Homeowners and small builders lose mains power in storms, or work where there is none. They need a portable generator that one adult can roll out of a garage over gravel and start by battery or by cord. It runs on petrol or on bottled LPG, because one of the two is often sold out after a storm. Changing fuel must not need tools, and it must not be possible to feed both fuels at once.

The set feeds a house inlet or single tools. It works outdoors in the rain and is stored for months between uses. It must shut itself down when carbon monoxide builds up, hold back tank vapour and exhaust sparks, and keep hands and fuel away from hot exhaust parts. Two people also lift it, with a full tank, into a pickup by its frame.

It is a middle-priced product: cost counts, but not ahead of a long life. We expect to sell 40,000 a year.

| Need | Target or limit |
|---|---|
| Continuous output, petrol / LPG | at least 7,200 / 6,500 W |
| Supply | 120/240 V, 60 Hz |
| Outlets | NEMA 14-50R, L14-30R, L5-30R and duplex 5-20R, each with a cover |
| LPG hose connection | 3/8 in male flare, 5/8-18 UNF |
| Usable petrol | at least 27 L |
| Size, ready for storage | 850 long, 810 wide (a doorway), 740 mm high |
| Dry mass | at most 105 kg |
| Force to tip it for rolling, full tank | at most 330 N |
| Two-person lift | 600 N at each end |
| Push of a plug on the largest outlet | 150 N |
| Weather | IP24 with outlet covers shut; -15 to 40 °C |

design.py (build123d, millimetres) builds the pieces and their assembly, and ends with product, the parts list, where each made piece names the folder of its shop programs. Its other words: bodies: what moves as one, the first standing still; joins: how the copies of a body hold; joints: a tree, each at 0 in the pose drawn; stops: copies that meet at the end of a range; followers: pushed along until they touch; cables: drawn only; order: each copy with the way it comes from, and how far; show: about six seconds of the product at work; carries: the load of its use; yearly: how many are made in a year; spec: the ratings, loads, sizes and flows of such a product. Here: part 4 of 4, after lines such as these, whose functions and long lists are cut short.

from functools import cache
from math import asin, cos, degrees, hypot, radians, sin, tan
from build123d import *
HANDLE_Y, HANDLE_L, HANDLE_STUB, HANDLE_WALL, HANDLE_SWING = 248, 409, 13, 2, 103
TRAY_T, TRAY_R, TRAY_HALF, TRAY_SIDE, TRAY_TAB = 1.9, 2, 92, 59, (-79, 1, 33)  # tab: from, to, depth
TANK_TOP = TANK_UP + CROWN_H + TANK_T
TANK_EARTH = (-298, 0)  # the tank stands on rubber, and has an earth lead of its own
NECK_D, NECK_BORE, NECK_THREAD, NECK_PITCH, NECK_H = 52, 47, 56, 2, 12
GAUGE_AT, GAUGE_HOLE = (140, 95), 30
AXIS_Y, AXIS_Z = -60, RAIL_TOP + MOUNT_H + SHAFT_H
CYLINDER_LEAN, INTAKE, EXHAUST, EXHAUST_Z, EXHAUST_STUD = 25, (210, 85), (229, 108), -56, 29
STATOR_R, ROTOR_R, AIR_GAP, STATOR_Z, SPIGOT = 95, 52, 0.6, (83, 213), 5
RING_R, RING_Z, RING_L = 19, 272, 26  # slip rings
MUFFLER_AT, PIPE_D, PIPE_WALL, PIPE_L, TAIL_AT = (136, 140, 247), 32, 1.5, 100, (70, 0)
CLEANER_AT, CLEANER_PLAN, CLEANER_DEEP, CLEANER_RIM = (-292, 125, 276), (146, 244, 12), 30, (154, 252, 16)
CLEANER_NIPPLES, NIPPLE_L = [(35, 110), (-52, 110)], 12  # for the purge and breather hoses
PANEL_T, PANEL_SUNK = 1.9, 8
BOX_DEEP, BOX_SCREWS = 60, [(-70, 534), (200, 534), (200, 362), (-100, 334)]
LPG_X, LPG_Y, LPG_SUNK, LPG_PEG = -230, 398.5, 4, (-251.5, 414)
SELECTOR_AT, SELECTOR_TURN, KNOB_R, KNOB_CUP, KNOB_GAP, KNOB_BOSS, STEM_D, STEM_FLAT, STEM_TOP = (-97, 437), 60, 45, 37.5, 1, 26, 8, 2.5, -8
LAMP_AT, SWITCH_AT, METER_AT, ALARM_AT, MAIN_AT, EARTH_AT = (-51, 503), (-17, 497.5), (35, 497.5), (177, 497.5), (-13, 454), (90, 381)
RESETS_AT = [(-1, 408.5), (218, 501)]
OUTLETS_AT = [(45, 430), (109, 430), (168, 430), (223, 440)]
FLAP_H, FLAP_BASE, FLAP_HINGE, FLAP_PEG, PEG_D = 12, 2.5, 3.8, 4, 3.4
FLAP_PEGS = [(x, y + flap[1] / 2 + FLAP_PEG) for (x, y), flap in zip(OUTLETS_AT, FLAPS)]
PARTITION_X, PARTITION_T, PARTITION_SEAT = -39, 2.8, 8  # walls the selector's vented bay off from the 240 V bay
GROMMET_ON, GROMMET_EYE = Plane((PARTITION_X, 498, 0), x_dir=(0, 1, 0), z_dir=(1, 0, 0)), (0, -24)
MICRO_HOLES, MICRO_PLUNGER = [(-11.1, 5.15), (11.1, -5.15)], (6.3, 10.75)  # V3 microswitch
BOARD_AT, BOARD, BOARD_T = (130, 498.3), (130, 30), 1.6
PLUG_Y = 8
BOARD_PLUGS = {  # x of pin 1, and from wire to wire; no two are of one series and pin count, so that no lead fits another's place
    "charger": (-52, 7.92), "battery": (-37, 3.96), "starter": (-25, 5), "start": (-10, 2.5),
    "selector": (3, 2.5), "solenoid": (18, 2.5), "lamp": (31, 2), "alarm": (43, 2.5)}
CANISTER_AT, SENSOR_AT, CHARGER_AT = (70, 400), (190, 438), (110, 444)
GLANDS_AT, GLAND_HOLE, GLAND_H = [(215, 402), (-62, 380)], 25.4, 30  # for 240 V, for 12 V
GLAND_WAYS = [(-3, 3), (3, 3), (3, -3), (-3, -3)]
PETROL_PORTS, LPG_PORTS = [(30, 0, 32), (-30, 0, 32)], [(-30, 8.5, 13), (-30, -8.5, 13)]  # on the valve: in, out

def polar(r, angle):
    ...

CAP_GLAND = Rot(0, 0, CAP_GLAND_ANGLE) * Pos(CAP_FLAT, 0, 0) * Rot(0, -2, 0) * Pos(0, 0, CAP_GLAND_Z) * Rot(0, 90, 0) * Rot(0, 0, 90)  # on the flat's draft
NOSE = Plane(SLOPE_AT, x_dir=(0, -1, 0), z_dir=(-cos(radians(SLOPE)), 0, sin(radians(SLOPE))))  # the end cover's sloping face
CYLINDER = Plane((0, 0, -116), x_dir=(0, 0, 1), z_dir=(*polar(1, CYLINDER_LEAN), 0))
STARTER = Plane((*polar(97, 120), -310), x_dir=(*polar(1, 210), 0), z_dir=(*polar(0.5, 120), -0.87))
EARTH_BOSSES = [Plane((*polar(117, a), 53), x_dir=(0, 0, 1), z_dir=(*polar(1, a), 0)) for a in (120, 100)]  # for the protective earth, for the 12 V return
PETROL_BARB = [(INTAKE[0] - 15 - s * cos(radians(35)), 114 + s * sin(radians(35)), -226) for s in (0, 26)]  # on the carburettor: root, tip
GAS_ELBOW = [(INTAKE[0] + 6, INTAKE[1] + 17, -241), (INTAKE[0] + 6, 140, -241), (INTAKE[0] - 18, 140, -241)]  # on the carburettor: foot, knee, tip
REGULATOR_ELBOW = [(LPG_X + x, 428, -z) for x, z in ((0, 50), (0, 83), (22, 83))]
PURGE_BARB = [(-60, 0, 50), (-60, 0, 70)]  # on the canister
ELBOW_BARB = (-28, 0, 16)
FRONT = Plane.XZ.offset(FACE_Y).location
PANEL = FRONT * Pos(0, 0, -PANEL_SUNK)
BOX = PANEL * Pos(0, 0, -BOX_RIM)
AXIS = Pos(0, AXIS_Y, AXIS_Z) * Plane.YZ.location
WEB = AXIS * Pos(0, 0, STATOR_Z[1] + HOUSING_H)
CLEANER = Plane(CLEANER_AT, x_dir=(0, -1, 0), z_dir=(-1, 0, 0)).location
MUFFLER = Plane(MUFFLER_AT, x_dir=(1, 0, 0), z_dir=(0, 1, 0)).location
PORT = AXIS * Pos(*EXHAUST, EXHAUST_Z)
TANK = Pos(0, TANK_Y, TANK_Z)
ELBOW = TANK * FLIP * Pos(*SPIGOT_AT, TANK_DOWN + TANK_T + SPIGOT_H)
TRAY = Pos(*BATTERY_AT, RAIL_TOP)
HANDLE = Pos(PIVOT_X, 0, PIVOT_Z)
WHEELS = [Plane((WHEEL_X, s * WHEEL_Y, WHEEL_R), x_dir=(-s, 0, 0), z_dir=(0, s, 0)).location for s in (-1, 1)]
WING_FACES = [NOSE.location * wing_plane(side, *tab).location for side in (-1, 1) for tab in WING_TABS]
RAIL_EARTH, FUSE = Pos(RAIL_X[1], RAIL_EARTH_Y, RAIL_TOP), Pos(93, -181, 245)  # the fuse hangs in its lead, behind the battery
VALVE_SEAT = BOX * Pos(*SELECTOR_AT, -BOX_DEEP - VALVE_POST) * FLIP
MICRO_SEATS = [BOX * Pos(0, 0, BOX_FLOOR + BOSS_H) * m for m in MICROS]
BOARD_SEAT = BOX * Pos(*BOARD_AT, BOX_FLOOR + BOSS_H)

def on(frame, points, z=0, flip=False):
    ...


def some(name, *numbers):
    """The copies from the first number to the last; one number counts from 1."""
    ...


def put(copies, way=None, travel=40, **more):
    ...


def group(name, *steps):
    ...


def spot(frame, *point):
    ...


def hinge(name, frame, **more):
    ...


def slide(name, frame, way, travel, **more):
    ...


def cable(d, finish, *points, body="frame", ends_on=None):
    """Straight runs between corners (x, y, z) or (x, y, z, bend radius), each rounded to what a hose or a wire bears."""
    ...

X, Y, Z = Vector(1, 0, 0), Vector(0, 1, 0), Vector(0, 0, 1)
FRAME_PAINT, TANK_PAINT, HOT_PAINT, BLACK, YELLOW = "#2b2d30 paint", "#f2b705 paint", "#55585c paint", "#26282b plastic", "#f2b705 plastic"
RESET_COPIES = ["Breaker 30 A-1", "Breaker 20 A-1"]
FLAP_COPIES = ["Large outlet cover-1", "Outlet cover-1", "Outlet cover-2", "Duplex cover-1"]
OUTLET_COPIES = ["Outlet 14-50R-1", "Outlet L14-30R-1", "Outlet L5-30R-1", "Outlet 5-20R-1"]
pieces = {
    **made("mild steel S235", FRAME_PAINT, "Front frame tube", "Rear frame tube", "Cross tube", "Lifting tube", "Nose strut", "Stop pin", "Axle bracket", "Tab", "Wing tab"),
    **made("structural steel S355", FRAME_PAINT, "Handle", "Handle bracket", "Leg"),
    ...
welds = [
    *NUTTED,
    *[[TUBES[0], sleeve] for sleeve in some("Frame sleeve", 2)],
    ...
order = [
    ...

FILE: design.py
    group("panel",
          put("Control panel-1"), put(OUTLET_COPIES + ["Breaker boot-1", "Earth stud-1", *RESET_COPIES], Y), put("Main breaker-1", Y),
          put(some("Outlet screw", 8) + some("Breaker screw", 2) + some("Breaker nut", 2) + ["Earth nut-1", "Indicator lamp-1", "CO lamp-1", "Meter-1"], -Y), put(["Engine switch-1", "Engine switch rocker-1"], -Y),
          put(["Earth nut-2", *some("Meter screw", 2)], -Y), put(FLAP_COPIES, -Y)),

    group("box",
          put("Control box-1"), put(some("Cable gland", 2), Y), put(some("Gland nut", 2), -Y, 70), put(["Fuel valve-1", "Valve stem-1"], Y, 80),
          put(["Carbon canister-1", "CO module-1", "Battery charger-1"], Y), put(some("Box screw", 5, 12), Y),
          put(["Selector cam-1", "Partition grommet-1"], -Y, 70), *[put([f"Microswitch-{k}", f"Microswitch plunger-{k}"], -Y, 70) for k in (1, 2)], put("Control board-1", -Y, 70),
          put(some("Microswitch screw", 4) + some("Board screw", 4), -Y, 70)),
    group("front",
          put("Front cover-1"), put("Panel seal-1", -Y), put("@panel", -Y, 70), put(some("Panel screw", 6), -Y), put("Panel seal-2", Y, 60), put("@box", Y, 70), put(some("Box screw", 4), Y, 80),
          put("Selector knob-1", -Y), put("Knob screw-1", -Y), put("LPG regulator-1", Y), put(some("Regulator screw", 3), -Y), put("Inlet cap-1", -Y)),
    put("@front", -Y, 160), put("End cover-1", NOSE.z_dir, 150), put(some("Cover bolt", 4), -Y),
    *[put(copy, -face.z_axis.direction) for copy, face in zip(some("Cover bolt", 5, 8), WING_FACES)],
    group("tray", put("Battery tray-1"), put(some("Weld nut M6", 13, 14), Y)), put("@tray", -Y, 100), put(some("Tray bolt", 2), -Y, 60), put(some("Tray nut", 2), Y, 25),
    put("Fuse holder-1", -Y, 100), put("Battery-1", -Y, 100), group("strap", put("Battery strap-1"), put("Strap pad-1", Y)), put("@strap", -Y), put(some("Strap bolt", 2), -Y),
    group("handle", put("Handle-1"), put("Handle grip-1", along="Handle-1"), put(some("Tube plug", 2), Z), put(some("Pivot sleeve", 2), Y)), put("@handle", -Z, 60),
    put("Pivot bolt, thread lock-1", Y, 50), put("Pivot bolt, thread lock-2", -Y, 50),
    group("leg", put("Leg-1"), put(some("Foot", 2), -Z), put(some("Foot spacer", 2), -Z), put(some("Foot bolt", 2), -Z, 45), put(some("Foot nut", 2), Z, 20)), put("@leg", -Z), put(some("Leg bolt", 2), -Z),
    *[step for k, out in ((1, -Y), (2, Y)) for step in (
        group(f"wheel {k}", put(f"Wheel hub-{k}"), put(f"Tyre-{k}", in_place="poured"), put(f"Axle-{k}", out, 120), put(f"Axle washer-{k}", -out, 60)),
        put(f"@wheel {k}", out, 60), put(f"R-clip-{k}", out.Y * X, 25))],
]


def back(at, deep, dx=0, dy=0):
    """A terminal on the back of a part in the panel."""
    return spot(PANEL, at[0] + dx, at[1] + dy, -deep)


def loom(x, z):
    return Vector(x, LOOM_Y, z)


def lead(d, finish, a, b):
    """A wire in the 240 V bay, behind the panel's parts."""
    return cable(d, finish, a, *[loom(at.X, at.Z) for at in (a + (b - a) / 4, b + (a - b) / 4)], b)


def plug(name, k):
    """A wire's way up out of a plug on the board."""
    x, pitch = BOARD_PLUGS[name]
    return [spot(BOARD_SEAT, x + pitch * k, PLUG_Y, BOARD_T + z) for z in (0, 26)]


def partition(slot):
    """The way along the 12 V bay, and through the partition's grommet."""
    return [spot(BOX * GROMMET_ON.location * Pos(GROMMET_EYE) * Pos(polar(3, 20 * slot)), 0, -sag, z) for sag, z in ((9, 85), (0, 12), (0, -11))]


def to_selector(name, k):
    return plug(name, k) + partition(2 * list(BOARD_PLUGS).index(name) + k)


def gland(k, way, inside, outside, slot=None):
    """The corners before and behind one hole in a gland's seal, in which thin wires lie side by side."""
    seat = GLAND_SEATS[k] * Pos(GLAND_WAYS[way]) * Pos(polar(0 if slot is None else 1.4, 90 * (slot or 0)))
    return [spot(seat, 0, 0, z) for z in (-inside, GLAND_H + outside)]


def outside(way, slot):
    """Down the selector's bay, and out by the 12 V gland."""
    return [spot(BOX, PARTITION_X - 12, 410, -26 - way), *gland(1, way, 19, 8, slot)]


def harness(way):
    """A core's way from the end cap to the control box, in a loop that takes the engine's shake."""
    (a, b), (d, c) = gland(2, way, 25, HARNESS_UP), gland(0, way, 27, HARNESS_OUT)
    return [a, *[(*at, SHEATH_BEND) for at in (b, Vector(HARNESS_TURN) + (0, *GLAND_WAYS[way]), c)], d]


def nipple(k):
    return [spot(CLEANER, *CLEANER_NIPPLES[k], -CLEANER_DEEP - out) for out in (NIPPLE_L + 21, 1)]


LOOM_Y = -214
WIRE_BEND, HOSE_BEND = 3.5, 5.5  # bend radii, in diameters
SHEATH_D, HARNESS_UP, HARNESS_TURN, HARNESS_OUT = 15, 88, (316, -4, 480), 148
SHEATH_BEND = WIRE_BEND * SHEATH_D
GLAND_SEATS = on(BOX, GLANDS_AT, -BOX_DEEP, True) + [WEB * CAP_GLAND]
HOSE, LINE_1, LINE_2, NEUTRAL, EARTH = "black rubber", "black plastic", "red plastic", "white plastic", "green plastic"
CORES = [LINE_1, LINE_2, NEUTRAL, EARTH]
POLES = [(LINE_1, 0), (LINE_2, 1)]
PAIR = [(LINE_2, 0), (LINE_1, 1)]  # plus, minus
STUDS = [spot(WEB, -74, y, 18) for y in (-15, 15, 5, -5)]  # on the terminal block: line 1, line 2, and the two ends that make the neutral
EARTH_STUD, STARTER_POST, MAGNETO = back(EARTH_AT, PANEL_T + 4), spot(AXIS, -60, 139, -75), spot(AXIS, -92, 98, -185)
ENGINE_EARTH, ENGINE_MINUS = [spot(AXIS * boss.location, 0, 0, 4) for boss in EARTH_BOSSES]
BATTERY_PLUS, BATTERY_MINUS = [spot(TRAY, s * 70, -22, TRAY_T + 160) for s in (-1, 1)]
PETROL_IN, PETROL_OUT, LPG_IN, LPG_OUT = [spot(VALVE_SEAT, *port) for port in PETROL_PORTS + LPG_PORTS]
CANISTER_IN, CANISTER_OUT = [spot(on(BOX, [CANISTER_AT], -BOX_DEEP, True)[0], *at) for at in ((70, 0, 28), PURGE_BARB[1])]
PETROL_INLET, GAS_INLET, REGULATOR_OUT = [spot(AXIS, *at) for at in PETROL_BARB], spot(AXIS, *GAS_ELBOW[2]), spot(FRONT, *REGULATOR_ELBOW[2])
BREATHER = spot(AXIS * CYLINDER.location, -44, -5, 292)
SENSOR_PINS = [spot(BOX, SENSOR_AT[0] - 14 + 5 * k, SENSOR_AT[1] - 17, -BOX_DEEP - 12) for k in range(4)]  # plus, minus, lamp, stop
TO_SENSOR = [(-36, -161, 382), (-14, -184, 366), (150, -184, 366), (178, -186, 395)]
CHARGER_PINS = [spot(BOX, CHARGER_AT[0] - 15, CHARGER_AT[1] - 6 + 4 * k, -BOX_DEEP - 20) for k in range(4)]  # plus, minus, and two from the charge coil
SOCKETS = [[back(at, 38, 4 * dx, 4 * dy) for dx, dy in GLAND_WAYS] for at in OUTLETS_AT]  # line 1, line 2, neutral, earth
MAIN_IN, MAIN_OUT = [[back(MAIN_AT, PANEL_T + 46, 18 * k - 9, dy) for k in (0, 1)] for dy in (-16, 16)]
RESET_IN, RESET_OUT = [[back(at, PANEL_T + 32, dx) for at in RESETS_AT] for dx in (-5, 5)]
COMMON, OPEN, SHUT = [[spot(seat, *tab, 5.15) for seat in MICRO_SEATS] for tab in ((-9, -15), (21, -1.5), (21, 4.5))]  # the microswitches' tabs

cables = [
    cable(4, "white", spot(AXIS * STARTER.location, 0, 0, -14), spot(AXIS * STARTER.location, 0, 0, -10), ends_on="starter"),  # the starter rope
    # Petrol and LPG, each through the valve to the carburettor; tank vent, purge, crankcase breather, and the inlet cap's tether
    cable(11, HOSE, spot(ELBOW, *ELBOW_BARB) + 14 * X, spot(ELBOW, *ELBOW_BARB) - 20 * X, PETROL_IN + 20 * X, PETROL_IN),
    cable(11, HOSE, PETROL_OUT, (PETROL_INLET[0].X, PETROL_OUT.Y, PETROL_OUT.Z), PETROL_INLET[0] + 2.6 * (PETROL_INLET[1] - PETROL_INLET[0]), PETROL_INLET[1]),
    cable(14, HOSE, REGULATOR_OUT, REGULATOR_OUT + 18 * X, LPG_IN - 18 * X, LPG_IN),
    cable(14, HOSE, LPG_OUT, (GAS_INLET.X, LPG_OUT.Y, LPG_OUT.Z), (GAS_INLET.X, 50, 425), GAS_INLET - 20 * Y, GAS_INLET),
    cable(8, HOSE, spot(TANK, GAUGE_AT[0], GAUGE_AT[1] - 21, TANK_TOP + 4), (140, 20, 627), (190, -222, 624), (280, -222, 624), (280, -222, 485), (262, -145, 450), CANISTER_IN + 25 * X, CANISTER_IN),
    cable(13, HOSE, CANISTER_OUT, CANISTER_OUT + 40 * Y, (-135, 90, 446), *nipple(0)),
    cable(13, HOSE, BREATHER, BREATHER - 21 * X, *nipple(1)),
    cable(1.5, HOSE, spot(FRONT, *LPG_PEG, -LPG_SUNK), spot(FRONT, LPG_X - 22, LPG_Y - 10, 3), spot(FRONT, LPG_X - 10, LPG_Y - 31, 5), spot(FRONT, LPG_X, LPG_Y - 13, 2)),
    # Alternator: both windings to the terminal block; exciter and sensing windings to the regulator; from there by brushes and slip rings to the rotor
    *[cable(5, CORES[min(k, 2)], spot(AXIS, -62, stud.Z - AXIS_Z, STATOR_Z[1] + 30), spot(WEB, -44, stud.Z - AXIS_Z, -9), spot(WEB, -44, stud.Z - AXIS_Z, 25), stud) for k, stud in enumerate(STUDS)],
    cable(5, "brass", STUDS[3], STUDS[2]),  # the block's straight link
    *[cable(2, finish, spot(AXIS, 62, y + 6 * k, STATOR_Z[1] + 30), spot(WEB, 48, y + 6 * k, 0), spot(WEB, 57, y + 6 * k, 14)) for finish, k in POLES for y in (-12, 6)],
    *[cable(2, finish, spot(WEB, 57, 24, 8 + 12 * k), spot(WEB, 32, 36, 8 + 12 * k), spot(WEB, 8, 32, 8 + 12 * k)) for finish, k in PAIR],
    *[cable(1.6, finish, *[spot(AXIS, r, 2 * k - 1, z) for r, z in ((12.6, RING_Z), (8.6, 268), (8.6, 249.5), (26, STATOR_Z[1] + 20))], body="crank") for finish, k in PAIR],
    # 120/240 V: the harness, sheathed from gland to gland, to the main breaker, and from there to the outlets, their breakers and the meter
    *[cable(5, CORES[k], STUDS[k], STUDS[k] + Vector(18, 4, 14), *harness(k), loom(150, 388 + 5 * k), loom(end.X + 14, end.Z - 6), end) for k, end in enumerate([*MAIN_IN, SOCKETS[0][2]])],
    cable(SHEATH_D, BLACK, spot(GLAND_SEATS[2], 0, 0, GLAND_H), spot(GLAND_SEATS[2], 0, 0, GLAND_H + HARNESS_UP), HARNESS_TURN, *[spot(GLAND_SEATS[0], 0, 0, GLAND_H + z) for z in (HARNESS_OUT, 0)]),
    *[lead(5, finish, a, b) for finish, k in POLES for a, b in ((MAIN_OUT[k], SOCKETS[0][k]), (SOCKETS[0][k], SOCKETS[1][k]))],
    lead(5, LINE_1, MAIN_OUT[0], RESET_IN[0]), cable(5, LINE_2, MAIN_OUT[1], loom(20, 470), loom(213, 470), RESET_IN[1]),
    *[lead(5, finish, RESET_OUT[k], SOCKETS[2 + k][k]) for finish, k in POLES],
    *[lead(5, CORES[k], a[k], b[k]) for k in (2, 3) for a, b in zip(SOCKETS, SOCKETS[1:])],
    *[cable(2, finish, MAIN_OUT[k], loom(14, 466 + 3 * k), back(METER_AT, 20, 12 * k - 12, -28), back(METER_AT, 20, 12 * k - 12, -13.7)) for finish, k in POLES],
    # Earth: the outlets, the neutral's bond, the engine, the frame and the tank
    *[cable(5, EARTH, EARTH_STUD, loom(*EARTH_AT), end) for end in (SOCKETS[1][3], SOCKETS[0][2])],
    cable(5, EARTH, EARTH_STUD, loom(150, 384), *gland(0, 3, 27, 20), (150, -128, 395), (100, -140, 392), ENGINE_EARTH),
    cable(5, EARTH, ENGINE_EARTH, (120, -168, 330), (190, -170, 220), (197, -145, 160), (208, -100, 128), spot(RAIL_EARTH, 0, 0, 4)),
    cable(4, EARTH, ENGINE_EARTH, (40, -112, 426), (-60, -55, 449), (-272, -55, 449), (-298, -5, 500), spot(TANK, TANK_EARTH[0], -6, -4)),
    # 12 V: battery, starter, fuse, control board, start switch, lamps and carburettor solenoid
    cable(7, LINE_2, BATTERY_PLUS, (88, -244, 291), (70, -190, 305), (0, -172, 350), (-40, -138, 407), STARTER_POST),

    cable(7, LINE_1, BATTERY_MINUS, (228, -244, 291), (200, -188, 305), (115, -150, 358), (76, -102, 394), ENGINE_MINUS),
    cable(2, LINE_2, BATTERY_PLUS, (96, -248, 288), (100, -192, 286), spot(FUSE, 8, 0, 18)),
    *[cable(2, finish, *to_selector("battery", k), *outside(0, k), *way)
      for (finish, k), way in zip(PAIR, ([(-34, -162, 382), (-10, -186, 335), (60, -184, 296), spot(FUSE, -8, 0, 18)], [(-45, -140, 385), (20, -100, 396), ENGINE_MINUS]))],
    *[cable(1.6, finish, *plug("start", k), back(SWITCH_AT, 40, 60, 3 * k), back(SWITCH_AT, 22, 5 * k - 2.5)) for finish, k in PAIR],
    *[cable(1.5, finish, *to_selector("lamp", k), back(LAMP_AT, 22, 5 * k - 2.5)) for finish, k in PAIR],
    *[cable(2, finish, *to_selector("starter", k), *outside(1, k), STARTER_POST + Vector(0, 10, 8 * k - 14)) for finish, k in PAIR],
    *[cable(1.6, finish, *to_selector("solenoid", k), *outside(2, k), (-100, -154, 392), (-218, -150, 408), (-256, -40, 412), (-256, 45, 400), (-256, 135, 272), spot(AXIS, INTAKE[0], 4 * k - 4, -233)) for finish, k in PAIR],
    # The engine's charge coil feeds the charger, and that the battery and the CO module, which so watches whenever the engine runs
    *[cable(1.6, finish, MAGNETO + (6 + 4 * k) * X, (-110, -152, 400), (-30, -150, 415), (20, -174, 440), CHARGER_PINS[2 + k]) for finish, k in POLES],
    *[cable(2, finish, *to_selector("charger", k), *outside(0, 2 + k), (-35, -155, 410), (10, -174, 434), CHARGER_PINS[k]) for finish, k in PAIR],
    *[cable(1.6, finish, *to_selector("alarm", k + 1), *outside(3, k), *TO_SENSOR, SENSOR_PINS[k]) for finish, k in PAIR],
    cable(1.6, LINE_2, *plug("alarm", 0), back(ALARM_AT, 18, -5)),
    cable(1.6, LINE_1, back(ALARM_AT, 18, 5), back(ALARM_AT, 36, -20), *partition(17), *outside(3, 2), *TO_SENSOR, SENSOR_PINS[2]),
    # The selector's switches: each tells the board its fuel, and with both at rest they earth the ignition, as the rocker does at off, and the CO module when it trips
    *[cable(1.6, LINE_1 if k == 0 else LINE_2, *to_selector("selector", k), *[spot(BOX, *at, -32) for at in way], tab)
      for k, (way, tab) in enumerate((([(-105, 486)], COMMON[0]), ([(-110, 482), (-140, 440)], OPEN[0]), ([(-60, 485)], OPEN[1])))],
    cable(1.6, LINE_1, SHUT[0], spot(BOX, -120, 404, -40), spot(BOX, -66, 410, -40), COMMON[1]),
    *[cable(1.6, LINE_1, back(SWITCH_AT, 22, 5 * k - 2.5, -8), *partition(11 + 3 * k)[1:], spot(BOX, -70, 484, -30), tab) for k, tab in enumerate((COMMON[0], SHUT[1]))],
    cable(1.6, LINE_1, SHUT[1], spot(BOX, -62, 468, -28), *outside(2, 2), (-100, -154, 388), MAGNETO),
    cable(1.6, LINE_1, SHUT[1], spot(BOX, -62, 468, -28), *outside(3, 3), *TO_SENSOR, SENSOR_PINS[3]),
]

product = {
    "name": "Dual fuel portable generator",
    "yearly": 40000,
    "pieces": pieces,
    "bodies": {
        "frame": [],
        "front wheel": ["Wheel hub-1", "Tyre-1"],
        "rear wheel": ["Wheel hub-2", "Tyre-2"],
        "handle": ["Handle-1", "Handle grip-1", *some("Tube plug", 2)],
        "crank": ["Crankshaft-1", "Rotor shaft-1", "Rotor fan-1", *some("Fan screw", 4), "Wound rotor-1", "Slip rings-1", "Bearing inner ring-1", "Rotor bolt-1"],
        "starter": ["Starter grip-1"],
        "selector": ["Selector knob-1", "Knob screw-1", "Selector cam-1", "Valve stem-1"],
        "gasoline switch": ["Microswitch plunger-1"],
        "LPG switch": ["Microswitch plunger-2"],
        "rocker": ["Engine switch rocker-1"],
        "fuel cap": ["Fuel cap-1"],
        **{f"cover {k + 1}": [copy] for k, copy in enumerate(FLAP_COPIES)},
    },
    "joins": [
        *[[*pair, "weld"] for pair in welds],
        *[[f"Wheel hub-{k}", f"Tyre-{k}", "overmould"] for k in (1, 2)],
        *[[f"Axle-{k}", f"R-clip-{k}", "snap"] for k in (1, 2)],
        *[["Rotor shaft-1", copy, "press"] for copy in ("Wound rotor-1", "Slip rings-1", "Bearing inner ring-1")],
        *[["Handle-1", copy, "press"] for copy in ("Handle grip-1", *some("Tube plug", 2))], ["LPG regulator-1", "Inlet cap-1", "press"],
        *[["Control panel-1", copy, "snap"] for copy in (*FLAP_COPIES, "Engine switch-1", "Indicator lamp-1", "CO lamp-1")],
        ["Tank top-1", "Fuel gauge-1", "snap"], ["Muffler pipe-1", "Spark arrester-1", "clamp"], ["Header pipe-1", "Header wrap-1", "tie"], ["Wound stator-1", "Stator cover-1", "clamp"],
        ["Fuel strainer-1", "Filler neck-1", "rests"], ["Battery strap-1", "Strap pad-1", "glue"], ["Battery-1", "Battery tray-1", "rests"],  # the bolted strap also squeezes it against the tray's back, through the pad
        *[[latch, copy, "snap"] for latch in some("Lid latch", 2) for copy in ("Air cleaner base-1", "Air cleaner lid-1")],
    ],
    "joints": [
        hinge("front wheel", WHEELS[0]), hinge("rear wheel", WHEELS[1]),
        hinge("handle", HANDLE * Rot(90, 0, 0), range=[-1.8, HANDLE_SWING], holds_by="hand"),
        hinge("crank", AXIS),
        slide("starter", AXIS * STARTER.location, Z, 1000, holds_by="hand"),  # the end of its rope stops it; reel, pawls and rewind spring are inside the engine and left out
        hinge("selector", PANEL * Pos(SELECTOR_AT), range=[-SELECTOR_TURN, SELECTOR_TURN], holds_by=["Valve stem-1", "Fuel valve-1"]),
        *[slide(name, seat * Pos(*MICRO_PLUNGER, 5.15), -Y, 2.4) for name, seat in zip(("gasoline switch", "LPG switch"), MICRO_SEATS)],
        hinge("rocker", PANEL * Pos(SWITCH_AT) * Rot(0, 90, 0), range=[-8, 8]),  # one way it signals start to the board, the other way it earths the ignition
        {**hinge("fuel cap", TANK * Pos(0, 0, TANK_TOP), range=[0, 1440], comes_out=True), "type": "screw", "pitch": NECK_PITCH},
        *[hinge(f"cover {k + 1}", PANEL * Pos(x, y - FLAP_PEG + 0.8, FLAP_HINGE) * Rot(0, -90, 0), range=[0, 90], flexes=copy) for k, (copy, (x, y)) in enumerate(zip(FLAP_COPIES, FLAP_PEGS))],
    ],
    "stops": [{"joint": "handle", "at": HANDLE_SWING, "between": ["Handle-1", copy]} for copy in some("Stop pin", 2)],
    "followers": [{"joint": name, "between": [f"Microswitch plunger-{k}", "Selector cam-1"], "toward": -1} for k, name in ((1, "gasoline switch"), (2, "LPG switch"))],
    "carries": [{"on": ["Tank bottom-1"], "newtons": 230}],  # a full tank
    "cables": cables,
    "spec": {
        "size": [765, 730, 687], "grams": 90000, "volts": 240, "watts": 8000, "hot": {"Outer muffler shell-1": 400},
        "rpm": 3600, "use": "outdoor", "celsius": [-15, 40], "ip": 24,  # IP24M, with the outlet covers shut: sealed control box, splash guard in the alternator's air inlet
        "loads": [{"joint": "handle", "newtons": 300}, {"on": OUTLET_COPIES[0], "newtons": 150, "way": Y}],
        "flows": [{"of": "petrol", "in": spot(TANK, 0, 0, TANK_TOP + 4), "out": spot(ELBOW, *ELBOW_BARB) + 3 * X, "bore": 4},
                  {"of": "exhaust gas", "in": spot(PORT, 0, 0, 10), "out": spot(MUFFLER, *TAIL_AT, PIPE_L - 10), "bore": 7}],
    },
    "order": order,

    "show": [
        {"move": {"handle": HANDLE_SWING}, "seconds": 1}, {"move": {"handle": 0, "selector": SELECTOR_TURN}, "seconds": 1},
        {"move": {"starter": 700, "crank": 720}, "seconds": 0.8}, {"move": {"starter": 0, "crank": 1800}, "light": True, "seconds": 0.8, "steady": True},
        {"move": {"crank": 5040, "cover 1": 90, "cover 2": 90, "cover 3": 90, "cover 4": 90}, "seconds": 2.4, "steady": True},
    ],
}
